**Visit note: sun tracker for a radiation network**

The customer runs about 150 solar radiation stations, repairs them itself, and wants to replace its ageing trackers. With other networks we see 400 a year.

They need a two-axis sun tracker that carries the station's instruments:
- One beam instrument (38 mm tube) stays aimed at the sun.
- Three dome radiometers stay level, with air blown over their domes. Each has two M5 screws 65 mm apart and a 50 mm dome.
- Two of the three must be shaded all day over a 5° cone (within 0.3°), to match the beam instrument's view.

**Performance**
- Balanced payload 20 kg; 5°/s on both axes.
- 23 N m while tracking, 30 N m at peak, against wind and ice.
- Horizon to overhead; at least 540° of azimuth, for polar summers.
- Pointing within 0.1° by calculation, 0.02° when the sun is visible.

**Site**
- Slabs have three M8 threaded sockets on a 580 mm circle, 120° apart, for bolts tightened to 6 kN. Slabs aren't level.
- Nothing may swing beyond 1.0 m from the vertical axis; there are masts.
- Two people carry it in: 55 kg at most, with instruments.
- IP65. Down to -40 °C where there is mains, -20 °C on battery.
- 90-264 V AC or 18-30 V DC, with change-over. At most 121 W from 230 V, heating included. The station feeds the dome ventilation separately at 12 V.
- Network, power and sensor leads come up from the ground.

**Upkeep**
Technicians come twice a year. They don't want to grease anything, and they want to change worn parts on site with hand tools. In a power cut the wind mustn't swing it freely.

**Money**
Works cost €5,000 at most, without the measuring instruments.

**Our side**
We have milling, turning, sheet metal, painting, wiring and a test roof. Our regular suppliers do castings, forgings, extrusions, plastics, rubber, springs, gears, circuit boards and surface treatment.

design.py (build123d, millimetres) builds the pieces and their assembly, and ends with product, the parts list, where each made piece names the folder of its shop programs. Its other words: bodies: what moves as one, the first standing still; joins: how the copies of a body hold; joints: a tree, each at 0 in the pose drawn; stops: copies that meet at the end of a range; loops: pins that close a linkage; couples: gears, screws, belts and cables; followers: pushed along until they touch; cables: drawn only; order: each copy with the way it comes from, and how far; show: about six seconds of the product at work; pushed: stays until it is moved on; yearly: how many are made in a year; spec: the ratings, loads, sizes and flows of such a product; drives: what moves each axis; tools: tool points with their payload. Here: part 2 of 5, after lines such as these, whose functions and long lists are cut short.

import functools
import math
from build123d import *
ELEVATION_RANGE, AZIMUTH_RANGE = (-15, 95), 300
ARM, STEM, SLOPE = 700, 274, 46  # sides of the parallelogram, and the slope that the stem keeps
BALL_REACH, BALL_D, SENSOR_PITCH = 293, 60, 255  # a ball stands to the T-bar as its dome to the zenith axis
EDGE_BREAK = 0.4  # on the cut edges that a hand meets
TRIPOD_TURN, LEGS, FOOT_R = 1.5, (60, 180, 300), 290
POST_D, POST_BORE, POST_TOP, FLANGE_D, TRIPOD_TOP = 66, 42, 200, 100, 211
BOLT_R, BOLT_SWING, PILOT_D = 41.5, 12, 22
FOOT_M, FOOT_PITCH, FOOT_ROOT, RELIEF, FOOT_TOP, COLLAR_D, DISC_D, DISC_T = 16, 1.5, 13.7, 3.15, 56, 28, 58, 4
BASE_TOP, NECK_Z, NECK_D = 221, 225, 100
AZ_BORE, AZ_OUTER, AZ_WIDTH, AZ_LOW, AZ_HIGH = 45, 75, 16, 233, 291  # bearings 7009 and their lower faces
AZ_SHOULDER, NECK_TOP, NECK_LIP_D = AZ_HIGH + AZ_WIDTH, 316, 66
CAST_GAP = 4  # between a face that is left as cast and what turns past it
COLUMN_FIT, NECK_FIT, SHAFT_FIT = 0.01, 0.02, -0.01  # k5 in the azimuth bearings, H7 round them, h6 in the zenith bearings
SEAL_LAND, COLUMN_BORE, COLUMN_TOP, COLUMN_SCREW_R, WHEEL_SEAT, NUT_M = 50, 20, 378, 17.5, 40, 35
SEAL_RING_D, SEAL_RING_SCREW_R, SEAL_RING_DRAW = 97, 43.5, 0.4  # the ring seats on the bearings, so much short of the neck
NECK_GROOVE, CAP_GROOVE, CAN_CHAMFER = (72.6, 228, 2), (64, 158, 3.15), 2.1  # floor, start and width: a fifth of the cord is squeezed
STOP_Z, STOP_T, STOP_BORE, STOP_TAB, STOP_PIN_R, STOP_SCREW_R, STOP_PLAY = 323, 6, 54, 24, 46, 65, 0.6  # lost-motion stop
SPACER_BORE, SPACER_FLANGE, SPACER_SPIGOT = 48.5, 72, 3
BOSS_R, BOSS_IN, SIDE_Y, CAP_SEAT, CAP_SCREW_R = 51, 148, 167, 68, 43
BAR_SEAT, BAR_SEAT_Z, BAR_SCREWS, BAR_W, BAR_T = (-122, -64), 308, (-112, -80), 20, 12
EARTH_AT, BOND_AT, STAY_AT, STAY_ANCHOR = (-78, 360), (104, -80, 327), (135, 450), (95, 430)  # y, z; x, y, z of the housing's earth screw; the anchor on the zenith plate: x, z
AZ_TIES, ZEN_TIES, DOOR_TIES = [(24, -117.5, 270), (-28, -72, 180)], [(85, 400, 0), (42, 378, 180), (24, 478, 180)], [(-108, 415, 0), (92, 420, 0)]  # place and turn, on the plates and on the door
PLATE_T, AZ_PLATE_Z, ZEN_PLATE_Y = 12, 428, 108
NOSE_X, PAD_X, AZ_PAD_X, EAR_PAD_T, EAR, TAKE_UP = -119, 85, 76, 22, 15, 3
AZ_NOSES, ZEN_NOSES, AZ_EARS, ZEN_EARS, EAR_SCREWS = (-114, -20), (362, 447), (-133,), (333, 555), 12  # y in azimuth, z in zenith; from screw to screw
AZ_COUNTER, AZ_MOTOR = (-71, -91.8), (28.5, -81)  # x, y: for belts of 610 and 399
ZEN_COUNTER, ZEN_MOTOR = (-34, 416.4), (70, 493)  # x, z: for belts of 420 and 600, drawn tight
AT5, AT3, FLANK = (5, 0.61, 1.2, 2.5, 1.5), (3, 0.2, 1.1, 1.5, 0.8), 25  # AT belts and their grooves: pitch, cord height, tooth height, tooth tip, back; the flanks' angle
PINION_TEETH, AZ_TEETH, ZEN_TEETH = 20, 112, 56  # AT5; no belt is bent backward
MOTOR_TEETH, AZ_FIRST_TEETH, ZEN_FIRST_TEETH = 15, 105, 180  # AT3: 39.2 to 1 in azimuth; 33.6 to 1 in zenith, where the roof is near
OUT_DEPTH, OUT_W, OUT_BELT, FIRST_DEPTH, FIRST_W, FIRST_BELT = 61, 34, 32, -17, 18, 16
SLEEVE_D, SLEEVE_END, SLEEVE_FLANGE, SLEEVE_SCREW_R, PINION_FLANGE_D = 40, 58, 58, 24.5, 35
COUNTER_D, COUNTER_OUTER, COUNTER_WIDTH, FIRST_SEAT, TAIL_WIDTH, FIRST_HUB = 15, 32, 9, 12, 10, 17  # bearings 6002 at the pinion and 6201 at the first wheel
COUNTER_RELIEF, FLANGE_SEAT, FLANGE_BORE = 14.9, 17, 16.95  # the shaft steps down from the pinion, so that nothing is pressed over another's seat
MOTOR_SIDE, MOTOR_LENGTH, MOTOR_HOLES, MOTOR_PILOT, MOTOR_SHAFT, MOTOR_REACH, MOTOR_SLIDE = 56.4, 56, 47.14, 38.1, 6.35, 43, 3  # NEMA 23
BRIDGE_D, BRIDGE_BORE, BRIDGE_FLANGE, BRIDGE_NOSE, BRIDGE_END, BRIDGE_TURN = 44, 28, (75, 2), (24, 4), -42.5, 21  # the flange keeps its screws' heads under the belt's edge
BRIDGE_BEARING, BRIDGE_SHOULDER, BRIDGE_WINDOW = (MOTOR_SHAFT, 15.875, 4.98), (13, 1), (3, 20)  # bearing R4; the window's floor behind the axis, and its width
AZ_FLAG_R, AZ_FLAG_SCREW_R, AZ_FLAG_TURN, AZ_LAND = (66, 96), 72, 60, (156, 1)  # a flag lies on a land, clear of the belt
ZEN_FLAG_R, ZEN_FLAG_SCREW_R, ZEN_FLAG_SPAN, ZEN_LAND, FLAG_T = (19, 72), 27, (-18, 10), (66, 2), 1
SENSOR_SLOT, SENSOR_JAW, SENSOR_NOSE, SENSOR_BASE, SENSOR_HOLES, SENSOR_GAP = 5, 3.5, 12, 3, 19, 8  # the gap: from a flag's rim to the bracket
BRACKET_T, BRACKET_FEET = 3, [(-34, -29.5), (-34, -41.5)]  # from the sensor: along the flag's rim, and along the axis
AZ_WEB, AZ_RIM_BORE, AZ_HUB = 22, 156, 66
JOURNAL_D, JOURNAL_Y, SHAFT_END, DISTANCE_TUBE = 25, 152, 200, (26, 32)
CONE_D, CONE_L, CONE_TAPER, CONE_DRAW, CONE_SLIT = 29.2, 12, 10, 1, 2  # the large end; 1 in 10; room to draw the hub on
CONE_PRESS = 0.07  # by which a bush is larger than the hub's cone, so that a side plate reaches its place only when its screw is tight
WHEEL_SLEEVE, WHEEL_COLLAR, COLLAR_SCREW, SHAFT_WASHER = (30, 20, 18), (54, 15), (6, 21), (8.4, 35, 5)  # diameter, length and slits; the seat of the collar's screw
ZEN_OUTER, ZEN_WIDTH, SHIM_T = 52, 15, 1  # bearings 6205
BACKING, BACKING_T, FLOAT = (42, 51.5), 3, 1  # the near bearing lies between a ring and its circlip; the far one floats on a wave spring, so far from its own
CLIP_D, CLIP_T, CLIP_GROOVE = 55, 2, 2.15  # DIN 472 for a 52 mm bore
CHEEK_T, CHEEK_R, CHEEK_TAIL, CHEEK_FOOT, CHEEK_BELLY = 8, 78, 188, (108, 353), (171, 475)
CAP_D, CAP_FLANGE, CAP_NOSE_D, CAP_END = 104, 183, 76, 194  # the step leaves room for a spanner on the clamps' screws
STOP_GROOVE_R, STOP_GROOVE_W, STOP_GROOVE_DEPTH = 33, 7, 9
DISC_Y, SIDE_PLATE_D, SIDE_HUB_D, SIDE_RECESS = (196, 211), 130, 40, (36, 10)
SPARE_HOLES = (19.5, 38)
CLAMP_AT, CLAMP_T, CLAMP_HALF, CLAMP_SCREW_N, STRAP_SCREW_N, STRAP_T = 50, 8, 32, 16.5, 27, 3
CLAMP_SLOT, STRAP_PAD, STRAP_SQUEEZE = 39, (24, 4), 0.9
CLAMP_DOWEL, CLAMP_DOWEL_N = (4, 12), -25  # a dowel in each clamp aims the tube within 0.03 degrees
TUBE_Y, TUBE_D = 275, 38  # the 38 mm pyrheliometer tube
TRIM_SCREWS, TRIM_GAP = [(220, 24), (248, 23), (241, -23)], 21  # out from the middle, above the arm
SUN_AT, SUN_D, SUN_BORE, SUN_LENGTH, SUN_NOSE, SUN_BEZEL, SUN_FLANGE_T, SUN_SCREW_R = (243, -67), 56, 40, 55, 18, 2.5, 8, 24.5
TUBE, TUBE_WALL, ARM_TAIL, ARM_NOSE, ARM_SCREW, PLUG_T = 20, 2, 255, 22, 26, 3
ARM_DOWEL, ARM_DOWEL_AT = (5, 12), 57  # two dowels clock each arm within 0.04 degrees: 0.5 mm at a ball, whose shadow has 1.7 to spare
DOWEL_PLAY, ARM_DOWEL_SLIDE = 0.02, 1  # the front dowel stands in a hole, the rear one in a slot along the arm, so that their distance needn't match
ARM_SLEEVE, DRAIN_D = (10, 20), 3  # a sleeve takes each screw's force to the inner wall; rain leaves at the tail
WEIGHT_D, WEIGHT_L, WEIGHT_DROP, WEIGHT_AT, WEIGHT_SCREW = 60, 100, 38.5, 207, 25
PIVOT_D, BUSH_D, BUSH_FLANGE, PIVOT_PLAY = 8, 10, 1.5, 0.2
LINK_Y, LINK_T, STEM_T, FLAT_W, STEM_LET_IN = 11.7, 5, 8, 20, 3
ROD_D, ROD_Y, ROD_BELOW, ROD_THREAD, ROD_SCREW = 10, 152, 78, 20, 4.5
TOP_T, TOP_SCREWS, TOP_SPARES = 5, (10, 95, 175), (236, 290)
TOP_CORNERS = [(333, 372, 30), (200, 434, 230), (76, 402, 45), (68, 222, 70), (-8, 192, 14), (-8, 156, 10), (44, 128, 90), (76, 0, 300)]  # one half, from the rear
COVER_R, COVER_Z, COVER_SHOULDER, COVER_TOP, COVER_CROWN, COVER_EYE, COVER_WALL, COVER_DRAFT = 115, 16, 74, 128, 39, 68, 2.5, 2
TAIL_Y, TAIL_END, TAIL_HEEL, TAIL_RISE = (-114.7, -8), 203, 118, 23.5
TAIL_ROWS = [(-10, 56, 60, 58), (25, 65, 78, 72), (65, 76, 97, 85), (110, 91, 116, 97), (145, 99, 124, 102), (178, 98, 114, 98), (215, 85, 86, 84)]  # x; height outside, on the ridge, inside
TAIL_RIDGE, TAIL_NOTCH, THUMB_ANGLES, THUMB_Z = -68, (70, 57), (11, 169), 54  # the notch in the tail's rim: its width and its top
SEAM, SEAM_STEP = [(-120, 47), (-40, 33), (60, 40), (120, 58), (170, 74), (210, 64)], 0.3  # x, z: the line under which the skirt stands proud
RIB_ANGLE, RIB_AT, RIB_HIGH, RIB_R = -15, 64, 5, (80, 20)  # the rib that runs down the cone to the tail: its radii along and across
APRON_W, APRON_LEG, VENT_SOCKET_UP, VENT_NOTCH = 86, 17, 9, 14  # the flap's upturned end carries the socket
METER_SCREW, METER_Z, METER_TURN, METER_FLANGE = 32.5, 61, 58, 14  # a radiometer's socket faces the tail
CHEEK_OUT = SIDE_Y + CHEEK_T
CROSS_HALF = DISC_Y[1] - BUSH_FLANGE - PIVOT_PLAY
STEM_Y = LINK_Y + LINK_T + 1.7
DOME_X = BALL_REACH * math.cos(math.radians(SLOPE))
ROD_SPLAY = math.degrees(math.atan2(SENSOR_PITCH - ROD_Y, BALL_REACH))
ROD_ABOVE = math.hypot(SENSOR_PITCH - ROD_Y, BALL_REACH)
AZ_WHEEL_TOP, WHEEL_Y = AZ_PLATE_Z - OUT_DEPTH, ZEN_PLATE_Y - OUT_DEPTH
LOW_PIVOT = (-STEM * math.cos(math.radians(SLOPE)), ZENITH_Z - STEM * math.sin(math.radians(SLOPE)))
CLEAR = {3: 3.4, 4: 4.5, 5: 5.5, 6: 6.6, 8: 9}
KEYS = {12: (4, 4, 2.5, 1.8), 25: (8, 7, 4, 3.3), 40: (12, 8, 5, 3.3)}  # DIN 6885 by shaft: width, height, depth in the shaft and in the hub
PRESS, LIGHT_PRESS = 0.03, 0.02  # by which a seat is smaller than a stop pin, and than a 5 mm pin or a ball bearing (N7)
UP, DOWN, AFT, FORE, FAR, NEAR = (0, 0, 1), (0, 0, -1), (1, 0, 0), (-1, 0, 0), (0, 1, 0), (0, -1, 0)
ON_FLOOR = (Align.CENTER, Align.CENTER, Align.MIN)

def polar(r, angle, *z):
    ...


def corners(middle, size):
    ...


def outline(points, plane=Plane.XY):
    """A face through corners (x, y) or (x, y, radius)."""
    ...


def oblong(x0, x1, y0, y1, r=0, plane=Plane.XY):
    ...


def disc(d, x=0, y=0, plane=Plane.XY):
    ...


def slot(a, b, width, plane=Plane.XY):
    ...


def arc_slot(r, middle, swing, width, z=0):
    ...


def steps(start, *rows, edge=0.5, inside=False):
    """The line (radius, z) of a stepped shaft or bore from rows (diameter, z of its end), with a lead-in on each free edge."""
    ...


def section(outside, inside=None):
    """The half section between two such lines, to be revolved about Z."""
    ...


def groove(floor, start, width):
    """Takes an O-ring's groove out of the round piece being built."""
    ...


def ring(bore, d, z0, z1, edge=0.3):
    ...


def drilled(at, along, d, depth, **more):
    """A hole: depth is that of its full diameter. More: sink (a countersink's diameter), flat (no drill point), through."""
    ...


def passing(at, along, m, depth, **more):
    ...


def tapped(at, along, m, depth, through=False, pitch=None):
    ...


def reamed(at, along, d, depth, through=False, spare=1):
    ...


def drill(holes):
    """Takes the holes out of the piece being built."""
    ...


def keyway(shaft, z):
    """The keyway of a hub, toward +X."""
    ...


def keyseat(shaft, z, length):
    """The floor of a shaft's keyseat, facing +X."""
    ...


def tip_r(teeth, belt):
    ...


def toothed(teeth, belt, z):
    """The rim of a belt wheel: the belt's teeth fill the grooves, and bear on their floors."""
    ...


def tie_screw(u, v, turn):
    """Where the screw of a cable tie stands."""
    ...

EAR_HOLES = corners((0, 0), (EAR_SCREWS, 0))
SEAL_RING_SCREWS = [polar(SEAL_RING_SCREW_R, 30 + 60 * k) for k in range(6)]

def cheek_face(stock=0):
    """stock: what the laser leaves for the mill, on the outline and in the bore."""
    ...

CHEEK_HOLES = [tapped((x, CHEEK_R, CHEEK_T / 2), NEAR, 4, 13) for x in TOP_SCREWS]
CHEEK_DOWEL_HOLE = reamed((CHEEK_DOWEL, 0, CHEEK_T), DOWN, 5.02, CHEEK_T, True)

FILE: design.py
def make_cheek():
    with BuildPart() as cheek:
        extrude(cheek_face(), CHEEK_T, dir=UP)
        drill([CHEEK_DOWEL_HOLE, *CHEEK_HOLES])
    return cheek.part


TOP_OUTLINE = outline(TOP_CORNERS + [(x, -y, r) for x, y, r in TOP_CORNERS[-2::-1]])
TOP_FIXINGS = [(x, side * (SIDE_Y + CHEEK_T / 2)) for side in (-1, 1) for x in TOP_SCREWS]
METER_SCREWS = [(DOME_X + dx, k * SENSOR_PITCH) for k in (-1, 0, 1) for dx in (-METER_SCREW, METER_SCREW)]  # radiometers: two M5, 65 apart
TOP_HOLES = [*[passing((x, y, TOP_T), DOWN, 4, TOP_T, sink=9) for x, y in TOP_FIXINGS], *[tapped((x, y, TOP_T), DOWN, 5, TOP_T, True) for x, y in METER_SCREWS],
             *[passing((x, side * SENSOR_PITCH / 2, TOP_T), DOWN, 5, TOP_T) for x in TOP_SPARES for side in (-1, 1)]]


def make_top_plate():
    with BuildPart() as plate:
        extrude(TOP_OUTLINE, TOP_T)
        chamfer(plate.faces().filter_by(Axis.Z).edges(), EDGE_BREAK)
        drill(TOP_HOLES)
    return plate.part


# ---- Ventilators, each about its dome's axis, on the top plate
COVER_LEAN = math.tan(math.radians(COVER_DRAFT))


def cover_r(z):
    return COVER_R - (z - COVER_Z) * COVER_LEAN


def tail_plan(z, wall):
    inset = wall + (z - COVER_Z) * COVER_LEAN
    return oblong(0, TAIL_END - inset, TAIL_Y[0] + inset, TAIL_Y[1] - inset, 9 - wall, Plane.XY.offset(z))


def cover_skirt():
    """All that lies under the seam, but for the seats of the thumb screws."""
    (x0, z0), (x1, z1) = SEAM[0], SEAM[-1]
    under = Wire([Edge.make_spline([Vector(p) for p in SEAM]), *(Edge.make_line(p, q) for p, q in (((x1, z1), (x1, 4)), ((x1, 4), (x0, 4)), ((x0, 4), (x0, z0))))])
    seat = outline([(-8, THUMB_Z - 8, 7), (8, THUMB_Z - 8, 7), (10, THUMB_Z + 30), (-10, THUMB_Z + 30)], Plane.YZ.offset(COVER_R - 15))
    with BuildPart() as skirt:
        revolve(section([(cover_r(z) + SEAM_STEP, z) for z in (0, 80)]), Axis.Z)
        loft([tail_plan(z, -SEAM_STEP) for z in (2, 80)], ruled=True)
        extrude(Plane.XZ * Face(under), COVER_R + 5, both=True, mode=Mode.INTERSECT)
        extrude([Rot(0, 0, a) * seat for a in THUMB_ANGLES], 20, mode=Mode.SUBTRACT)
    return skirt.part


@functools.cache
def cover_body(wall=0):
    """The cover filled, so far inside its skin, from below its rim."""
    def rib(x, outer, ridge, inner):
        drop, (y0, y1) = wall * 1.1, TAIL_Y
        top = [Vector(x, y, z - drop) for y, z in ((y0 - 8, outer - (ridge - outer) * 0.28), (y0 + 3, outer), (TAIL_RIDGE, ridge), (y1, inner), (y1 + 8, inner - (ridge - inner) * 0.2))]
        return Wire([Edge.make_spline(top, parameters=[0, 11, 52, 112, 120]), *(Edge.make_line(p, q) for p, q in ((top[-1], (x, y1 + 8, -5)), ((x, y1 + 8, -5), (x, y0 - 8, -5)), ((x, y0 - 8, -5), top[0])))])

    with BuildPart() as tail:
        loft([tail_plan(z, wall) for z in (2, 140)], ruled=True)
        add(Solid.make_loft([rib(*row) for row in TAIL_ROWS]), mode=Mode.INTERSECT)
        roof = max((f for f in tail.faces() if f.center().Z > 80), key=lambda f: f.area)
        fillet(roof.edges(), 5 - wall)
    with BuildPart() as body:
        slope = math.atan2(COVER_TOP - COVER_SHOULDER, cover_r(COVER_SHOULDER) - COVER_CROWN)
        shoulder = (cover_r(COVER_SHOULDER) - wall, COVER_SHOULDER - wall * (1 - math.sin(slope)) / math.cos(slope), 26 - wall)
        revolve(section([(cover_r(0) - wall, 0), shoulder, (COVER_CROWN - wall * math.tan(slope / 2), COVER_TOP - wall, 6 - wall)]), Axis.Z)
        add(tail.part)
        if not wall:
            fillet([e for e in body.edges(Select.NEW) if e.center().Z > 3], 4)
            add(cover_skirt())
        along, across = (r - wall for r in RIB_R)
        half = math.sqrt(across * (2 * along - across))
        rib_section = Face(Wire([Edge.make_three_point_arc((-half, 0, 0), (0, 0, -across), (half, 0, 0)), Edge.make_line((half, 0, 0), (-half, 0, 0))]))
        on_slope = Rot(0, 0, RIB_ANGLE) * Pos(RIB_AT, 0, COVER_TOP - (RIB_AT - COVER_CROWN) * math.tan(slope)) * Rot(0, math.degrees(slope), 0)
        add(on_slope * Pos(0, 0, RIB_HIGH - RIB_R[1]) * Solid.revolve(rib_section, 360, Axis.X))
    return body.part


def below_rim(lift=0):
    """All that lies under the cover's rim, which rises along the tail."""
    rise = lambda x: COVER_Z + lift + (x - TAIL_HEEL) * math.tan(math.radians(TAIL_RISE))
    return Solid.extrude(outline([(-300, -100), (300, -100), (300, rise(300)), (TAIL_HEEL, COVER_Z + lift), (-300, COVER_Z + lift)], Plane.XZ.offset(300)), (0, 600, 0))


@functools.cache
def cover_openings():
    """The eye round the dome, the slots that drop over the thumb screws and the socket, and the notch in the tail's rim."""
    eye = Solid.make_cone(COVER_EYE / 2 + 0.4, COVER_EYE / 2 - 0.4, 12, Plane.XY.offset(COVER_TOP - 6))
    notch = outline([(-5, 5), (5, 5), (2.2, THUMB_Z + 2.1, 2), (-2.2, THUMB_Z + 2.1, 2)], Plane.YZ.offset(COVER_R - 8))
    _, y, z = ON_VENT_SOCKET.position
    h = VENT_NOTCH / 2
    arch = outline([(y - h - 2, z - 30), (y + h + 2, z - 30), (y + h, z + h, h - 0.5), (y - h, z + h, h - 0.5)], Plane.YZ.offset(TAIL_END - 8))
    half, top = TAIL_NOTCH[0] / 2, TAIL_NOTCH[1]
    relief = outline([(y - half - 4, top - 20), (y + half + 4, top - 20), (y + half, top, 2), (y - half, top, 2)], Plane.YZ.offset(TAIL_END - 8))
    return [eye, Solid.extrude((arch + relief).face(), (12, 0, 0)), *[Rot(0, 0, a) * Solid.extrude(notch, (12, 0, 0)) for a in THUMB_ANGLES]]


def make_ventilator_cover():
    with BuildPart() as cover:
        add(cover_body())
        add(below_rim(), mode=Mode.SUBTRACT)
        add(cover_body(COVER_WALL), mode=Mode.SUBTRACT)
        add(cover_openings(), mode=Mode.SUBTRACT)
    return cover.part


# ---- Azimuth axis, each piece but the stop ring at its height above the floor
BASE_FLANGE = steps(TRIPOD_TOP - 3, (PILOT_D, TRIPOD_TOP), (FLANGE_D, BASE_TOP), (COLUMN_BORE - 0.05, BASE_TOP + 3))
COLUMN_SCREWS, COLUMN_DOWEL = [polar(COLUMN_SCREW_R, 45 + 90 * k) for k in range(4)], polar(COLUMN_SCREW_R, 0)
BASE_SINK = 6.2
BASE_HOLES = [*[drilled((x, y, TRIPOD_TOP), UP, 10.5, BASE_SINK, flat=True) for x, y in COLUMN_SCREWS], *[passing((x, y, TRIPOD_TOP), UP, 6, BASE_TOP - TRIPOD_TOP) for x, y in COLUMN_SCREWS],
              *[tapped(polar(BOLT_R, leg, TRIPOD_TOP), UP, 6, BASE_TOP - TRIPOD_TOP, True) for leg in LEGS], drilled((*COLUMN_DOWEL, TRIPOD_TOP), UP, 5.1, BASE_TOP - TRIPOD_TOP, through=True)]


def make_base_flange():
    with BuildPart() as flange:
        revolve(section(BASE_FLANGE), Axis.Z)
        drill(BASE_HOLES)
    return flange.part


HUB_Z = STOP_Z + STOP_T + STOP_PLAY  # the wheel's hub keeps the stop ring down
NUT_ROOT, NUT_RELIEF_Z, COLUMN_DRILL = NUT_M - 2.3, AZ_WHEEL_TOP - 2.5, 18
COLUMN = (steps(BASE_TOP, (SEAL_LAND, AZ_LOW), (AZ_BORE + COLUMN_FIT, HUB_Z - 0.5), (WHEEL_SEAT - 0.07, NUT_RELIEF_Z), (NUT_ROOT, COLUMN_TOP))[:-2]
          + [(NUT_ROOT / 2, NUT_RELIEF_Z + RELIEF), (NUT_M / 2, NUT_RELIEF_Z + RELIEF), (NUT_M / 2, COLUMN_TOP - 1), (NUT_M / 2 - 1, COLUMN_TOP)],
          steps(BASE_TOP, (COLUMN_BORE, BASE_TOP + 5), (COLUMN_DRILL, COLUMN_TOP), inside=True))
COLUMN_KEY = (WHEEL_SEAT, HUB_Z + 17.5, 28)
COLUMN_HOLES = [*[tapped((x, y, BASE_TOP), UP, 6, 14) for x, y in COLUMN_SCREWS], reamed((*COLUMN_DOWEL, BASE_TOP), UP, 5 - LIGHT_PRESS, 8)]


def make_column():
    with BuildPart() as column:
        revolve(section(*COLUMN), Axis.Z)
        extrude(keyseat(*COLUMN_KEY), 10, dir=AFT, mode=Mode.SUBTRACT)
        drill(COLUMN_HOLES)
    return column.part


# The bearings are a matched pair, back to back. Their two steel spacers are ground together, equal within 0.003, so that the pair keeps its light preload at any temperature.
SPACER_RIB = ((AZ_LOW + AZ_WIDTH + AZ_HIGH) / 2 - 3, (AZ_LOW + AZ_WIDTH + AZ_HIGH) / 2 + 3)  # it keeps the outer spacer on the axis while the column goes in
INNER_SPACER = (steps(AZ_LOW + AZ_WIDTH, (54, SPACER_RIB[0]), (NECK_LIP_D - 0.6, SPACER_RIB[1]), (54, AZ_HIGH)), steps(AZ_LOW + AZ_WIDTH, (AZ_BORE + 0.1, AZ_HIGH), inside=True))
OUTER_SPACER = ring(NECK_LIP_D, AZ_OUTER - 0.1, AZ_LOW + AZ_WIDTH, AZ_HIGH, 0.8)
# Pressed into the wheel, this spacer keeps the stop ring captive; its pilot and flange seat all three in the neck until the column, with its round-ended key, comes through.
WHEEL_SPACER = (steps(AZ_SHOULDER, (STOP_BORE, AZ_SHOULDER + 3), (NECK_LIP_D - 2 * CAST_GAP, NECK_TOP + CAST_GAP), (SPACER_FLANGE, STOP_Z), (STOP_BORE - STOP_PLAY, HUB_Z + SPACER_SPIGOT)),
                steps(AZ_SHOULDER, (SPACER_BORE, HUB_Z + SPACER_SPIGOT), inside=True))
AZ_SEAL = (SEAL_LAND, 62, 7)
SEAL_RING = (steps(BASE_TOP + 1, (SEAL_RING_D, NECK_Z - SEAL_RING_DRAW), (AZ_OUTER - 0.1, AZ_LOW), edge=0.3),
             steps(BASE_TOP + 1, (56, BASE_TOP + 2.5), (AZ_SEAL[1], BASE_TOP + 2.5 + AZ_SEAL[2]), (NECK_LIP_D, AZ_LOW), edge=0.3, inside=True))
SEAL_RING_HOLES = [passing((x, y, BASE_TOP + 1), UP, 3, NECK_Z - SEAL_RING_DRAW - BASE_TOP - 1, sink=6.8) for x, y in SEAL_RING_SCREWS]


def make_inner_spacer():
    with BuildPart() as spacer:
        revolve(section(*INNER_SPACER), Axis.Z)
    return spacer.part


def make_outer_spacer():
    with BuildPart() as spacer:
        revolve(section(*OUTER_SPACER), Axis.Z)
    return spacer.part


def make_wheel_spacer():
    with BuildPart() as spacer:
        revolve(section(*WHEEL_SPACER), Axis.Z)
    return spacer.part


def make_seal_ring():
    with BuildPart() as carrier:
        revolve(section(*SEAL_RING), Axis.Z)
        groove(*NECK_GROOVE)
        drill(SEAL_RING_HOLES)
    return carrier.part


def stop_ring_face():
    """The tab lies toward -X. The housing's screw pushes it round until it meets the wheel's pin."""
    inner, outer = 35, STOP_SCREW_R + 5
    a, b = 180 - STOP_TAB, 180 + STOP_TAB
    edges = [Edge.make_line(polar(inner, a), polar(outer, a)), Edge.make_three_point_arc(polar(outer, a), (-outer, 0), polar(outer, b)),
             Edge.make_line(polar(outer, b), polar(inner, b)), Edge.make_three_point_arc(polar(inner, b), (inner, 0), polar(inner, a))]
    return Face(Wire(edges), [disc(STOP_BORE).outer_wire()])


def make_stop_ring():
    with BuildPart() as stop:
        extrude(stop_ring_face(), STOP_T, dir=UP)
    return stop.part


# ---- Toothed wheels
AZ_FLAG_SCREWS, ZEN_FLAG_SCREWS = [polar(AZ_FLAG_SCREW_R, a) for a in (-60, 0, 60)], [polar(ZEN_FLAG_SCREW_R, a) for a in (-25, 25)]
ON_AZ_LAND, ON_ZEN_LAND = Pos(0, 0, OUT_W + AZ_LAND[1]) * Rot(0, 0, AZ_FLAG_TURN), Pos(0, 0, OUT_W + ZEN_LAND[1]) * Rot(0, 0, sum(ZEN_FLAG_SPAN) / 2)


def flag_holes(land, screws):
    return [tapped((land * Pos(*p)).position, DOWN, 3, 8) for p in screws]


AZ_HUB_END = HUB_Z - AZ_WHEEL_TOP + OUT_W
AZ_WHEEL_END, ZEN_WHEEL_END = OUT_W + AZ_LAND[1], OUT_W + ZEN_LAND[1] + WHEEL_SLEEVE[1]
AZ_WHEEL = (steps(AZ_HUB_END, (AZ_HUB, 0), (2 * tip_r(AZ_TEETH, AT5), OUT_W), (AZ_LAND[0], AZ_WHEEL_END), edge=0.3),
            steps(AZ_HUB_END, (STOP_BORE - STOP_PLAY - PRESS, AZ_HUB_END + SPACER_SPIGOT), (WHEEL_SEAT, AZ_WHEEL_END), edge=1, inside=True))
AZ_RECESS = Face(Wire.make_circle(AZ_RIM_BORE / 2), [Wire.make_circle(AZ_HUB / 2)])
AZ_WINDOWS = [drilled(polar(61, 30 + 60 * k, OUT_W - AZ_WEB), UP, 28, AZ_WEB + AZ_LAND[1], through=True, flat=True) for k in range(6)]
AZ_WHEEL_HOLES = [reamed((STOP_PIN_R, 0, AZ_WHEEL_END), DOWN, 8 - PRESS, AZ_WEB + AZ_LAND[1], True), *flag_holes(ON_AZ_LAND, AZ_FLAG_SCREWS)]
ZEN_WHEEL = (steps(0, (2 * tip_r(ZEN_TEETH, AT5), OUT_W), (ZEN_LAND[0], OUT_W + ZEN_LAND[1]), (WHEEL_SLEEVE[0], ZEN_WHEEL_END), edge=0.3), steps(0, (JOURNAL_D + 0.02, ZEN_WHEEL_END), inside=True))
ZEN_WHEEL_HOLES = flag_holes(ON_ZEN_LAND, ZEN_FLAG_SCREWS)
FIRST_END = -PLATE_T - FIRST_HUB


def first_wheel_lines(teeth):
    d, back = 2 * tip_r(teeth, AT3), FIRST_DEPTH - FIRST_W
    return (steps(back, (d, FIRST_DEPTH), (30, -PLATE_T - 1.5), (17, -PLATE_T), edge=0.3), steps(back, (round(d) - 14, FIRST_END), (FIRST_SEAT, -PLATE_T), edge=0.3, inside=True))


def first_wheel_holes(count, r, d):
    return [drilled(polar(r, 360 * k / count, FIRST_DEPTH), DOWN, d, FIRST_DEPTH - FIRST_END, through=True, flat=True) for k in range(count)]


AZ_FIRST, AZ_FIRST_HOLES = first_wheel_lines(AZ_FIRST_TEETH), first_wheel_holes(5, 29, 22)
ZEN_FIRST, ZEN_FIRST_HOLES = first_wheel_lines(ZEN_FIRST_TEETH), first_wheel_holes(6, 51, 42)


def cut_teeth(teeth, belt, z0, z1):
    outside = Face(disc(2 * tip_r(teeth, belt) + 4, plane=Plane.XY.offset(z0)).outer_wire(), [toothed(teeth, belt, z0)])
    extrude(outside, z1 - z0, dir=UP, mode=Mode.SUBTRACT)


def toothed_wheel(lines, holes, shaft, teeth, belt, z0, z1, recess=None):
    with BuildPart() as wheel:
        revolve(section(*lines), Axis.Z)
        if recess:
            extrude(recess, OUT_W - AZ_WEB, dir=UP, mode=Mode.SUBTRACT)
        extrude(keyway(shaft, z0), 60, both=True, mode=Mode.SUBTRACT)
        drill(holes)
        cut_teeth(teeth, belt, z0, z1)
    return wheel.part


def make_azimuth_wheel():
    return toothed_wheel(AZ_WHEEL, AZ_WINDOWS + AZ_WHEEL_HOLES, WHEEL_SEAT, AZ_TEETH, AT5, 0, OUT_W, AZ_RECESS)


def make_zenith_wheel():
    with BuildPart() as wheel:
        add(toothed_wheel(ZEN_WHEEL, ZEN_WHEEL_HOLES, JOURNAL_D, ZEN_TEETH, AT5, 0, OUT_W))
        with Locations((0, 0, ZEN_WHEEL_END - WHEEL_SLEEVE[2])):
            Box(ZEN_LAND[0], KEYS[JOURNAL_D][0], WHEEL_SLEEVE[2], align=ON_FLOOR, mode=Mode.SUBTRACT)
    return wheel.part


def make_azimuth_first_wheel():
    return toothed_wheel(AZ_FIRST, AZ_FIRST_HOLES, FIRST_SEAT, AZ_FIRST_TEETH, AT3, FIRST_DEPTH - FIRST_W, FIRST_DEPTH)


def make_zenith_first_wheel():
    return toothed_wheel(ZEN_FIRST, ZEN_FIRST_HOLES, FIRST_SEAT, ZEN_FIRST_TEETH, AT3, FIRST_DEPTH - FIRST_W, FIRST_DEPTH)


# ---- What both drives share
PINION_END, FLANGE_L = OUT_DEPTH + OUT_W, OUT_DEPTH - SLEEVE_END
COUNTERSHAFT = [*steps(FIRST_END + 0.3, (FIRST_SEAT - 0.02, -PLATE_T), edge=0.3)[:-1],  # a short cone leads up to each bearing's seat
                *steps(-PLATE_T, (FIRST_SEAT + 0.01, TAIL_WIDTH - PLATE_T), (COUNTER_RELIEF, SLEEVE_END - COUNTER_WIDTH), edge=0.3)[1:-1],
                *steps(SLEEVE_END - COUNTER_WIDTH, (COUNTER_D + 0.01, SLEEVE_END), (FLANGE_SEAT, OUT_DEPTH), (2 * tip_r(PINION_TEETH, AT5), PINION_END), (FLANGE_SEAT, PINION_END + FLANGE_L), edge=0.3)[1:]]
PINION_FLANGE = ([(tip_r(PINION_TEETH, AT5), 0), (PINION_FLANGE_D / 2, 0.5), (PINION_FLANGE_D / 2, FLANGE_L / 2), (10, FLANGE_L / 2), (10, FLANGE_L)],
                 steps(0, (FLANGE_BORE, FLANGE_L), edge=0.3, inside=True)[:2] + [(FLANGE_BORE / 2, FLANGE_L)])  # one is pressed on at each end of a pinion, to guide the belt
COUNTER_KEY = (FIRST_SEAT, -PLATE_T - FIRST_HUB / 2, 14)
COUNTER_END = tapped((0, 0, FIRST_END + 0.3), UP, 5, 10)
SLEEVE = (steps(-PLATE_T, (SLEEVE_D - 0.05, 0), (SLEEVE_FLANGE, 6), (SLEEVE_D, SLEEVE_END)),
          steps(-PLATE_T, (COUNTER_OUTER - LIGHT_PRESS, TAIL_WIDTH - PLATE_T), (27, SLEEVE_END - COUNTER_WIDTH), (COUNTER_OUTER - LIGHT_PRESS, SLEEVE_END), inside=True))
SLEEVE_SCREWS = [polar(SLEEVE_SCREW_R, 45 + 90 * k) for k in range(4)]
SLEEVE_HOLES = [tapped((x, y, 0), UP, 4, 6, True) for x, y in SLEEVE_SCREWS]

def make_countershaft():
    with BuildPart() as shaft:
        revolve(section(COUNTERSHAFT), Axis.Z)
        extrude(keyseat(*COUNTER_KEY), 5, dir=AFT, mode=Mode.SUBTRACT)
        drill([COUNTER_END])
        cut_teeth(PINION_TEETH, AT5, OUT_DEPTH, PINION_END)
    return shaft.part


def make_bearing_sleeve():
    with BuildPart() as sleeve:
        revolve(section(*SLEEVE), Axis.Z)
        drill(SLEEVE_HOLES)
    return sleeve.part


def make_pinion_flange():
    with BuildPart() as flange:
        revolve(section(*PINION_FLANGE), Axis.Z)
    return flange.part


BRIDGE_TOP, BRIDGE_SEAT, BRIDGE_FOOT = -0.3, BRIDGE_END + BRIDGE_BEARING[2], -PLATE_T - BRIDGE_FLANGE[1]
BRIDGE_FLOOR, WINDOW_Z = BRIDGE_SEAT + BRIDGE_SHOULDER[1], FIRST_DEPTH - (FIRST_W + BRIDGE_WINDOW[1]) / 2
BRIDGE = ([(BRIDGE_NOSE[0] / 2, BRIDGE_END), (BRIDGE_D / 2, BRIDGE_END + BRIDGE_NOSE[1])] + steps(BRIDGE_END, (BRIDGE_D, BRIDGE_FOOT), (BRIDGE_FLANGE[0], -PLATE_T), (BRIDGE_D, BRIDGE_TOP), edge=0.3)[2:],
          steps(BRIDGE_END, (BRIDGE_BEARING[1] - 0.01, BRIDGE_SEAT), edge=0.3, inside=True)[:2] + [((BRIDGE_BEARING[1] - 0.01) / 2, BRIDGE_SEAT), (BRIDGE_SHOULDER[0] / 2, BRIDGE_SEAT)]
          + [(BRIDGE_SHOULDER[0] / 2, BRIDGE_FLOOR), (BRIDGE_BORE / 2, BRIDGE_FLOOR)] + steps(BRIDGE_FLOOR, (BRIDGE_BORE, -2), (MOTOR_PILOT + 0.03, BRIDGE_TOP), edge=0.3, inside=True)[2:])
BRIDGE_HOLES = [passing(polar(MOTOR_HOLES / math.sqrt(2), 45 - BRIDGE_TURN + 90 * k, BRIDGE_FOOT), UP, 4, BRIDGE_FLANGE[1]) for k in range(4)]


def make_motor_bridge():
    with BuildPart() as bridge:
        revolve(section(*BRIDGE), Axis.Z)
        extrude(oblong(-BRIDGE_D, BRIDGE_WINDOW[0], -BRIDGE_D, BRIDGE_D, plane=Plane.XY.offset(WINDOW_Z)), BRIDGE_WINDOW[1], mode=Mode.SUBTRACT)
        drill(BRIDGE_HOLES)
    return bridge.part


def azimuth_flag_face():
    with BuildSketch() as shape:
        Circle(AZ_FLAG_R[1])
        Circle(AZ_FLAG_R[0], mode=Mode.SUBTRACT)
        split(bisect_by=Plane.YZ)
        add([disc(CLEAR[3], *p) for p in AZ_FLAG_SCREWS], mode=Mode.SUBTRACT)
    return shape.sketch.face()


def zenith_flag_face():
    """Its edges are radial where they cross the beam."""
    (root, rim), half = ZEN_FLAG_R, (ZEN_FLAG_SPAN[1] - ZEN_FLAG_SPAN[0]) / 2
    side = [(root, 16, 3), (ZEN_LAND[0] / 2, 16, 10), polar(rim - 15, half), polar(rim + 15, half)]
    with BuildSketch() as shape:
        add(outline(side + [(p[0], -p[1], *p[2:]) for p in side[::-1]]))
        Circle(rim, mode=Mode.INTERSECT)
        add([disc(CLEAR[3], *p) for p in ZEN_FLAG_SCREWS], mode=Mode.SUBTRACT)
    return shape.sketch.face()


def make_home_flag():
    face = azimuth_flag_face()
    with BuildPart() as flag:
        extrude(face, FLAG_T, dir=UP)
    return flag.part


def make_zenith_flag():
    face = zenith_flag_face()
    with BuildPart() as flag:
        extrude(face, FLAG_T, dir=UP)
    return flag.part


SENSOR_SCREWS, (LEG_X, LEG_END) = corners((0, 0), (SENSOR_HOLES, 0)), BRACKET_FEET[-1]
BRACKET_OUTLINE = outline([(14, 6, 3), (14, -6, 3), (LEG_X + 8, -6, 8), (LEG_X + 8, LEG_END - 6, 3), (LEG_X - 8, LEG_END - 6, 3), (LEG_X - 8, 6, 10)])
BRACKET_HOLES = [*[tapped((x, y, BRACKET_T), DOWN, 3, BRACKET_T, True) for x, y in SENSOR_SCREWS], *[passing((x, y, BRACKET_T), DOWN, 4, BRACKET_T) for x, y in BRACKET_FEET]]


def make_sensor_bracket():
    with BuildPart() as bracket:
        extrude(BRACKET_OUTLINE, BRACKET_T, dir=UP)
        drill(BRACKET_HOLES)
    return bracket.part


def shim_face():
    """Its slots drop over an ear's screws."""
    with BuildSketch() as shape:
        add(oblong(-EAR_SCREWS, EAR_SCREWS, -PLATE_T / 2, PLATE_T / 2 + 4, 1))
        add([slot((x, 0), (x, -PLATE_T), CLEAR[5]) for x, _ in EAR_HOLES], mode=Mode.SUBTRACT)
    return shape.sketch.face()


def make_ear_shim():
    face = shim_face()
    with BuildPart() as shim:
        extrude(face, TAKE_UP, dir=UP)
    return shim.part


# ---- Drive plates: the azimuth plate is drawn as seen from above, the zenith plate as seen from the near side
def shifted(middle, points):
    return [(middle[0] + x, middle[1] + y) for x, y in points]


def plate_face(rim, counter, motor, windows):
    along = lambda p, width: slot((p[0] - MOTOR_SLIDE, p[1]), (p[0] + MOTOR_SLIDE, p[1]), width)
    cuts = [disc(SLEEVE_D + 0.2, *counter), along(motor, BRIDGE_D + 0.4), *windows]
    return Face(outline(rim).outer_wire(), [cut.outer_wire() for cut in cuts]), [along(p, CLEAR[4]) for p in corners(motor, (MOTOR_HOLES, MOTOR_HOLES))]


def plate_holes(counter, ties, noses, ear_x, ears):
    return [*[passing((*p, PLATE_T), DOWN, 4, PLATE_T) for p in shifted(counter, SLEEVE_SCREWS)], *[tapped((*tie_screw(*tie), PLATE_T), DOWN, 3, PLATE_T, True) for tie in ties],
            *[reamed((PLATE_NOSE, v, PLATE_T / 2), AFT, 6 - LIGHT_PRESS, NOSE_PIN / 2, spare=0) for v in noses],
            *[passing((ear_x, ear + v, PLATE_T / 2), FORE, 5, EAR) for ear in ears for v, _ in EAR_HOLES]]


PLATE_NOSE, NOSE_PIN = NOSE_X + TAKE_UP, 24
AZ_EAR_X, ZEN_EAR_X = ((x + TAKE_UP, x + TAKE_UP + EAR) for x in (AZ_PAD_X, PAD_X))
EAR_HALF = EAR_SCREWS / 2 + 7
AZ_EAR_END, ZEN_EAR_ENDS = AZ_EARS[0] - EAR_HALF, (ZEN_EARS[0] - EAR_HALF, ZEN_EARS[1] + EAR_HALF)
AZ_PLATE, AZ_SLOTS = plate_face([(PLATE_NOSE, -10, 4), (PLATE_NOSE, -124, 4), (-50, -124, 10), (-40, -114, 10), (-2, -114, 5), (7, -123, 5), (29, -123, 5), (38, -114, 5), (AZ_EAR_X[0], -114, 1), (AZ_EAR_X[0], AZ_EAR_END, 2),
                                 (AZ_EAR_X[1], AZ_EAR_END, 2), (AZ_EAR_X[1], -110, 8), (62, -78, 10), (62, -48, 5), (14, -48, 10), (2, -28, 8), (-50, -10, 30)], AZ_COUNTER, AZ_MOTOR, [disc(30, -72, -38)])
ZEN_PLATE, ZEN_SLOTS = plate_face([(PLATE_NOSE, 457, 4), (PLATE_NOSE, 352, 4), (ZEN_EAR_X[0], 352, 1), (ZEN_EAR_X[0], ZEN_EAR_ENDS[0], 2), (ZEN_EAR_X[1], ZEN_EAR_ENDS[0], 2), (ZEN_EAR_X[1], ZEN_EAR_ENDS[1], 2),
                                   (ZEN_EAR_X[0], ZEN_EAR_ENDS[1], 2), (ZEN_EAR_X[0], 528, 3), (36, 528, 8), (26, 503, 8), (-45, 503, 20)], ZEN_COUNTER, ZEN_MOTOR, [disc(54, 40, 428), disc(32, -87, 404)])
AZ_PLATE_HOLES = plate_holes(AZ_COUNTER, AZ_TIES, AZ_NOSES, AZ_EAR_X[1], AZ_EARS)
ZEN_PLATE_HOLES = [*plate_holes(ZEN_COUNTER, ZEN_TIES, ZEN_NOSES, ZEN_EAR_X[1], ZEN_EARS), tapped((*STAY_ANCHOR, PLATE_T), DOWN, 4, PLATE_T, True)]


def drive_plate(face, slots, holes):
    with BuildPart() as plate:
        extrude(face, PLATE_T, dir=UP)
        extrude(slots, PLATE_T, dir=UP, mode=Mode.SUBTRACT)
        drill(holes)
    return plate.part


def make_azimuth_plate():
    return drive_plate(AZ_PLATE, AZ_SLOTS, AZ_PLATE_HOLES)


def make_zenith_plate():
    return drive_plate(ZEN_PLATE, ZEN_SLOTS, ZEN_PLATE_HOLES)


# ---- Zenith axis: Z runs outward from the middle of the housing
ZENITH_SHAFT = steps(-SHAFT_END, (JOURNAL_D + SHAFT_FIT, SHAFT_END))
SHAFT_KEYS = [(JOURNAL_D, -SHAFT_END + 10, 16), (JOURNAL_D, SHAFT_END - 10, 16), (JOURNAL_D, WHEEL_Y - OUT_W / 2, 32)]
LONG_TUBE, SHORT_TUBE = ring(*DISTANCE_TUBE, -JOURNAL_Y, WHEEL_Y - ZEN_WHEEL_END), ring(*DISTANCE_TUBE, WHEEL_Y, JOURNAL_Y + FLOAT)
SHAFT_HOLES = [tapped((0, 0, side * SHAFT_END), (0, 0, -side), 8, 17) for side in (-1, 1)]
BEARING_OUT, ZEN_SEAL = JOURNAL_Y + ZEN_WIDTH, (SIDE_HUB_D, 52, 7)
BEARING_CAP = (steps(BOSS_IN, (CAP_SEAT - 0.03, CHEEK_OUT), (CAP_D, CAP_FLANGE), (CAP_NOSE_D, CAP_END)),
               steps(BOSS_IN, (ZEN_OUTER + 0.02, BEARING_OUT + BACKING_T), (45, CAP_END - ZEN_SEAL[2]), (ZEN_SEAL[1], CAP_END), inside=True))
CAP_SCREWS = [polar(CAP_SCREW_R, 45 + 90 * k) for k in range(4)]
CAP_HOLES = [passing((x, y, CAP_FLANGE), DOWN, 5, CAP_FLANGE - CHEEK_OUT) for x, y in CAP_SCREWS]
STOP_GROOVE = arc_slot(STOP_GROOVE_R, 90, (ELEVATION_RANGE[1] - ELEVATION_RANGE[0]) / 2 - 0.6, STOP_GROOVE_W, CAP_END)  # the pin meets its ends a quarter degree past the range
RECESS_Y, CONE_Y = DISC_Y[1] - SIDE_RECESS[1], BEARING_OUT + 2 * SHIM_T
HUB_Y, CONE_END = CONE_Y + CONE_DRAW, CONE_Y + CONE_L


def on_cone(y, more=0):
    return ((CONE_D - (y - CONE_Y) / CONE_TAPER) / 2 + more, y)


TAPER_BUSH = ([on_cone(CONE_Y, CONE_PRESS / 2), on_cone(CONE_END - 0.3, CONE_PRESS / 2), on_cone(CONE_END, -0.3)], steps(CONE_Y, (JOURNAL_D, CONE_END), edge=0.3, inside=True))
SIDE_PLATE = (steps(HUB_Y, (SIDE_HUB_D, DISC_Y[0]), (SIDE_PLATE_D, DISC_Y[1]), edge=1),
              [on_cone(HUB_Y, 0.5), on_cone(HUB_Y + 0.5), on_cone(CONE_END + CONE_DRAW)] + steps(CONE_END + CONE_DRAW, (JOURNAL_D + 0.02, RECESS_Y), (SIDE_RECESS[0], DISC_Y[1]), inside=True))
CLAMP_SCREWS, CLAMP_DOWELS, ARM_DOWELS = corners((0, 0), (2 * CLAMP_AT, 2 * CLAMP_SCREW_N)), corners((0, CLAMP_DOWEL_N), (2 * CLAMP_AT, 0)), corners((0, 0), (2 * ARM_DOWEL_AT, 0))
SIDE_HOLES = {
    "outside": [*[tapped((side * ARM_SCREW, 0, DISC_Y[1]), DOWN, 6, DISC_Y[1] - DISC_Y[0], True) for side in (-1, 1)], *[passing((x, y, DISC_Y[1]), DOWN, 4, DISC_Y[1] - DISC_Y[0]) for x, y in CLAMP_SCREWS],
                *[tapped((x, y, DISC_Y[1]), DOWN, 5, 8) for x, y in corners((0, 0), (2 * SPARE_HOLES[0], 2 * SPARE_HOLES[1]))],
                *[reamed((x, y, DISC_Y[1]), DOWN, ARM_DOWEL[0] - LIGHT_PRESS, ARM_DOWEL[1] - TUBE_WALL) for x, y in ARM_DOWELS],
                *[reamed((x, y, DISC_Y[1]), DOWN, CLAMP_DOWEL[0] - LIGHT_PRESS, CLAMP_DOWEL[1] / 2) for x, y in CLAMP_DOWELS]],
    "inside": [reamed((0, STOP_GROOVE_R, DISC_Y[0]), UP, 6 - PRESS, 10)]}


def make_zenith_shaft():
    with BuildPart() as shaft:
        revolve(section(ZENITH_SHAFT), Axis.Z)
        extrude([keyseat(*key) for key in SHAFT_KEYS], 6, dir=AFT, mode=Mode.SUBTRACT)
        drill(SHAFT_HOLES)
    return shaft.part


def make_long_tube():
    with BuildPart() as tube:
        revolve(section(*LONG_TUBE), Axis.Z)
    return tube.part


def make_short_tube():
    with BuildPart() as tube:
        revolve(section(*SHORT_TUBE), Axis.Z)
    return tube.part


def make_bearing_cap():
    with BuildPart() as cap:
        revolve(section(*BEARING_CAP), Axis.Z)
        groove(*CAP_GROOVE)
        extrude(disc(CLIP_D, plane=Plane.XY.offset(JOURNAL_Y)), -CLIP_GROOVE, mode=Mode.SUBTRACT)
        extrude(STOP_GROOVE, STOP_GROOVE_DEPTH, dir=DOWN, mode=Mode.SUBTRACT)
        drill(CAP_HOLES)
    return cap.part


def make_taper_bush():
    with BuildPart() as bush:
        revolve(section(*TAPER_BUSH), Axis.Z)
        extrude(oblong(-CONE_D, 0, -CONE_SLIT / 2, CONE_SLIT / 2, plane=Plane.XY.offset(CONE_Y)), CONE_L, mode=Mode.SUBTRACT)
    return bush.part


def make_side_plate():
    with BuildPart() as plate:
        revolve(section(*SIDE_PLATE), Axis.Z)
        extrude(keyway(JOURNAL_D, BEARING_OUT), RECESS_Y - BEARING_OUT, dir=UP, mode=Mode.SUBTRACT)
        drill(SIDE_HOLES["outside"] + SIDE_HOLES["inside"])
    return plate.part


# ---- Pyrheliometer mount and sun sensor: X runs outward, Y above the arm, Z toward the sun
CLAMP_END, TRIM_HOLE = TUBE_Y + TUBE_D / 2 + STRAP_PAD[1] - STRAP_SQUEEZE, 6
V_APEX = TUBE_Y - TUBE_D / 2 * math.sqrt(2)
WINDOW = (DISC_Y[1] + TUBE + 3, TUBE / 2 + 2)  # the arm slides through it, over its dowels
CLAMP_HALF_OUTLINE = [(WINDOW[0], WINDOW[1], 3.5), (DISC_Y[1], WINDOW[1]), (DISC_Y[1], CLAMP_HALF), (CLAMP_END, CLAMP_HALF), (CLAMP_END, CLAMP_SLOT / 2), (V_APEX + CLAMP_SLOT / 2, CLAMP_SLOT / 2, 10)]
CLAMP_OUTLINE = outline(CLAMP_HALF_OUTLINE + [(V_APEX, 0, 14)] + [(p[0], -p[1], *p[2:]) for p in CLAMP_HALF_OUTLINE[::-1]])
CLAMP_HOLES = {"face": [drilled((x, y, CLAMP_T), DOWN, TRIM_HOLE, CLAMP_T, through=True) for x, y in TRIM_SCREWS],
               "edge": [h for side in (-1, 1) for h in (tapped((DISC_Y[1], side * CLAMP_SCREW_N, CLAMP_T / 2), AFT, 4, 12), tapped((CLAMP_END, side * STRAP_SCREW_N, CLAMP_T / 2), FORE, 3, 10))]
               + [reamed((DISC_Y[1], CLAMP_DOWEL_N, CLAMP_T / 2), AFT, CLAMP_DOWEL[0] + 0.02, CLAMP_DOWEL[1] / 2 + 1, spare=0.5)]}
STRAP_OUTLINE = oblong(-CLAMP_T / 2, CLAMP_T / 2, -CLAMP_HALF, CLAMP_HALF, 1)
STRAP_HOLES = [drilled((0, side * STRAP_SCREW_N, STRAP_T), DOWN, 3.2, STRAP_T, through=True) for side in (-1, 1)]


def make_clamp():
    with BuildPart() as clamp:
        extrude(CLAMP_OUTLINE, CLAMP_T)
        drill(CLAMP_HOLES["face"] + CLAMP_HOLES["edge"])
    return clamp.part


def make_clamp_strap():
    with BuildPart() as strap:
        extrude(STRAP_OUTLINE, STRAP_T)
        drill(STRAP_HOLES)
    return strap.part


def sensor_flange_face():
    with BuildSketch() as shape:
        add(outline([(212.5, 31.5, 7), (255.5, 31.5, 7), (253, -50), (233, -50), (234, 15, 4), (212.5, 15, 7)]))
        add(disc(SUN_D, *SUN_AT))
        fillet([v for v in shape.vertices() if abs(math.dist((v.X, v.Y), SUN_AT) - SUN_D / 2) < 0.01 and v.Y > SUN_AT[1] + 5], 8)
    return shape.sketch.face()


SUN_SCREWS, DETECTOR_SCREWS = [polar(SUN_SCREW_R, 90 + 120 * k) for k in range(3)], [(-13, 0), (13, 0)]
SENSOR_FLANGE_HOLES = [*[drilled((x, y, SUN_FLANGE_T), DOWN, TRIM_HOLE, SUN_FLANGE_T, through=True) for x, y in TRIM_SCREWS],
                       *[passing((x, y, SUN_FLANGE_T), DOWN, 3, SUN_FLANGE_T) for x, y in shifted(SUN_AT, SUN_SCREWS)],
                       *[tapped((x, y, SUN_FLANGE_T), DOWN, 3, 4.8) for x, y in shifted(SUN_AT, DETECTOR_SCREWS)]]
SUN_ROOM, SUN_EYE, SUN_WINDOW, SUN_CABLE_Z, DETECTOR_PLUG = 30, 6, (12, 3), 17, 14
SENSOR_CAN = ([(SUN_D / 2 - 0.5, 0), (SUN_D / 2, 0.5), (SUN_D / 2, SUN_LENGTH - 20), (SUN_D / 2 - 2, SUN_LENGTH - 16), (SUN_NOSE / 2, SUN_LENGTH - SUN_BEZEL),
               (SUN_NOSE / 2, SUN_LENGTH - 0.5), (SUN_NOSE / 2 - 0.5, SUN_LENGTH)],
              [(SUN_BORE / 2 + CAN_CHAMFER, 0), (SUN_BORE / 2, CAN_CHAMFER)] + steps(0, (SUN_BORE, SUN_ROOM), (SUN_EYE, SUN_LENGTH - SUN_WINDOW[1]), (SUN_WINDOW[0] + 0.1, SUN_LENGTH), edge=0)[1:])
SENSOR_CAN_HOLES = [*[tapped((x, y, 0), UP, 3, 9) for x, y in SUN_SCREWS], drilled((0, -SUN_D / 2, SUN_CABLE_Z), FAR, 8, (SUN_D - SUN_BORE) / 2 + 0.5, through=True)]


def make_sensor_flange():
    with BuildPart() as flange:
        extrude(sensor_flange_face(), SUN_FLANGE_T, dir=UP)
        drill(SENSOR_FLANGE_HOLES)
    return flange.part


def make_sensor_can():
    with BuildPart() as can:
        revolve(section(*SENSOR_CAN), Axis.Z)
        drill(SENSOR_CAN_HOLES)
    return can.part


# ---- Shading assembly
ARM_ENDS = (PLUG_T - ARM - ARM_NOSE, ARM_TAIL - PLUG_T)
WEIGHT_SCREWS = (WEIGHT_AT - WEIGHT_SCREW, WEIGHT_AT + WEIGHT_SCREW)


def arm_holes(out):
    """out: the side of Y that faces away from the housing."""
    outer, inner = (0, -out, 0), (0, out, 0)
    return [*[h for x in (-ARM_SCREW, ARM_SCREW) for h in (drilled((x, out * TUBE / 2, 0), outer, ARM_SLEEVE[0] + 0.2, TUBE_WALL, through=True), passing((x, -out * TUBE / 2, 0), inner, 6, TUBE_WALL))],
            *[h for x in WEIGHT_SCREWS for h in (drilled((x, 0, TUBE / 2), DOWN, 11, TUBE_WALL, through=True), passing((x, 0, -TUBE / 2), UP, 6, TUBE_WALL))],
            reamed((-ARM_DOWEL_AT, -out * TUBE / 2, 0), inner, ARM_DOWEL[0] + DOWEL_PLAY, TUBE_WALL, True),
            reamed((-ARM, out * TUBE / 2, 0), outer, BUSH_D, TUBE, True), drilled((ARM_ENDS[1] - 12, -out * TUBE / 2, -6), inner, DRAIN_D, TUBE_WALL, through=True)]


def arm_slot(out):
    """For the rear dowel, in the wall that lies on the side plate."""
    return slot((ARM_DOWEL_AT - ARM_DOWEL_SLIDE, 0), (ARM_DOWEL_AT + ARM_DOWEL_SLIDE, 0), ARM_DOWEL[0] + DOWEL_PLAY, Plane.XZ.offset(out * TUBE / 2))


def make_arm():
    with BuildPart() as arm:
        with BuildSketch(Plane.YZ.offset(ARM_ENDS[0])):
            Rectangle(TUBE, TUBE)
            Rectangle(TUBE - 2 * TUBE_WALL, TUBE - 2 * TUBE_WALL, mode=Mode.SUBTRACT)
        extrude(amount=ARM_ENDS[1] - ARM_ENDS[0])
        drill(arm_holes(-1))
        extrude(arm_slot(-1), TUBE_WALL, dir=NEAR, mode=Mode.SUBTRACT)
    return arm.part


def make_far_arm():
    with BuildPart() as arm:
        add(mirror(make_arm(), Plane.XZ, mode=Mode.PRIVATE))
    return arm.part


WEIGHT = steps(-WEIGHT_L / 2, (WEIGHT_D, WEIGHT_L / 2), edge=1.5)
WEIGHT_FLAT = WEIGHT_DROP - TUBE / 2
WEIGHT_HOLES = [tapped((0, WEIGHT_FLAT, side * WEIGHT_SCREW), NEAR, 6, 12) for side in (-1, 1)]


def make_counterweight():
    with BuildPart() as weight:
        revolve(section(WEIGHT), Axis.Z)
        split(bisect_by=Plane.ZX.offset(WEIGHT_FLAT), keep=Keep.BOTTOM)
        drill(WEIGHT_HOLES)
    return weight.part


# The cross bar lies along Y, and the rods rise along Z.
ROD_WAYS = [(side * ROD_Y, Vector(0, 0, 1).rotate(Axis.X, -side * ROD_SPLAY)) for side in (-1, 0, 1)]
ROD_SCREWS = [Vector(-TUBE / 2, y, 0) + way * (side * ROD_SCREW) for y, way in ROD_WAYS for side in (-1, 1)]
STEM_SCREWS, STEM_SINK = [(side * 5, STEM_Y + STEM_T / 2) for side in (-1, 1)], 4.2
CROSS_HOLES = {
    "rods": [drilled(Vector(0, y, 0) + way * 13, -way, ROD_D + 0.2, 26, through=True) for y, way in ROD_WAYS],
    "front": [tapped(at, AFT, 5, TUBE / 2 - 3, True) for at in ROD_SCREWS],
    "top": [*[drilled((x, y, TUBE / 2), DOWN, 7.5, STEM_SINK, flat=True) for x, y in STEM_SCREWS], *[passing((x, y, TUBE / 2), DOWN, 4, TUBE - STEM_LET_IN) for x, y in STEM_SCREWS]],
    "ends": [tapped((0, side * CROSS_HALF, 0), (0, -side, 0), 6, 13) for side in (-1, 1)]}
STEM_GROOVE = (STEM_Y - 0.05, STEM_Y + STEM_T + 0.05)


def make_cross_bar():
    with BuildPart() as bar:
        Box(TUBE, 2 * CROSS_HALF, TUBE)
        chamfer(bar.faces().filter_by(Axis.Z).edges(), EDGE_BREAK)
        extrude(oblong(-TUBE, TUBE, *STEM_GROOVE, plane=Plane.XY.offset(-TUBE / 2)), STEM_LET_IN, mode=Mode.SUBTRACT)
        for holes in CROSS_HOLES.values():
            drill(holes)
    return bar.part


STEM_ENDS = (-STEM - FLAT_W / 2, STEM_LET_IN - TUBE / 2)
STEM_HOLES = [*[tapped((x, 0, STEM_ENDS[1]), DOWN, 4, 14) for x, _ in STEM_SCREWS], tapped((0, -STEM_T / 2, -STEM), FAR, 6, STEM_T, True)]
LINK_ENDS = (-ARM - FLAT_W / 2, FLAT_W / 2)
LINK_HOLES = [reamed((x, -LINK_T / 2, 0), FAR, BUSH_D, LINK_T, True) for x in (-ARM, 0)]


def make_stem():
    with BuildPart() as stem:
        extrude(oblong(-FLAT_W / 2, FLAT_W / 2, -STEM_T / 2, STEM_T / 2, plane=Plane.XY.offset(STEM_ENDS[0])), STEM_ENDS[1] - STEM_ENDS[0])
        drill(STEM_HOLES)
    return stem.part


def make_lower_link():
    with BuildPart() as link:
        extrude(oblong(-LINK_T / 2, LINK_T / 2, -FLAT_W / 2, FLAT_W / 2, plane=Plane.YZ.offset(LINK_ENDS[0])), LINK_ENDS[1] - LINK_ENDS[0])
        drill(LINK_HOLES)
    return link.part


# The pivot bar is drawn as seen from the near side.
BAR_UNDER, BAR_SINK = BAR_SEAT_Z - BAR_T, 5.5
BAR_OUTLINE = outline([(-66, BAR_UNDER, 2), (-66, BAR_SEAT_Z), (-125, BAR_SEAT_Z, 7), (-137, 315, 20), (LOW_PIVOT[0] - 3, LOW_PIVOT[1] + 10.5, 3), (LOW_PIVOT[0] - 11, LOW_PIVOT[1] - 3.5, 3), (-136, BAR_UNDER, 10)])
BAR_HOLES = {"face": [tapped((*LOW_PIVOT, BAR_W), DOWN, 6, BAR_W, True)],
             "edge": [*[drilled((x, BAR_UNDER, BAR_W / 2), FAR, 9.5, BAR_SINK, flat=True) for x in BAR_SCREWS], *[passing((x, BAR_UNDER, BAR_W / 2), FAR, 5, BAR_T) for x in BAR_SCREWS]]}


def make_pivot_bar():
    with BuildPart() as bar:
        extrude(BAR_OUTLINE, BAR_W)
        drill(BAR_HOLES["face"] + BAR_HOLES["edge"])
    return bar.part


BALL_FLAT = math.sqrt(BALL_D**2 - 16**2) / 2  # a spot 16 across, round the thread
BALL_HOLE = tapped((0, 0, -BALL_FLAT), UP, ROD_D, ROD_THREAD + 2)
ROD = steps(-ROD_BELOW, (ROD_D, ROD_ABOVE - BALL_FLAT + ROD_THREAD), edge=1)


def make_ball_rod():
    with BuildPart() as rod:
        revolve(section(ROD), Axis.Z)
    return rod.part


def make_shading_ball():
    with BuildPart() as ball:
        Sphere(BALL_D / 2)
        split(bisect_by=Plane.XY.offset(-BALL_FLAT))
        drill([BALL_HOLE])
    return ball.part
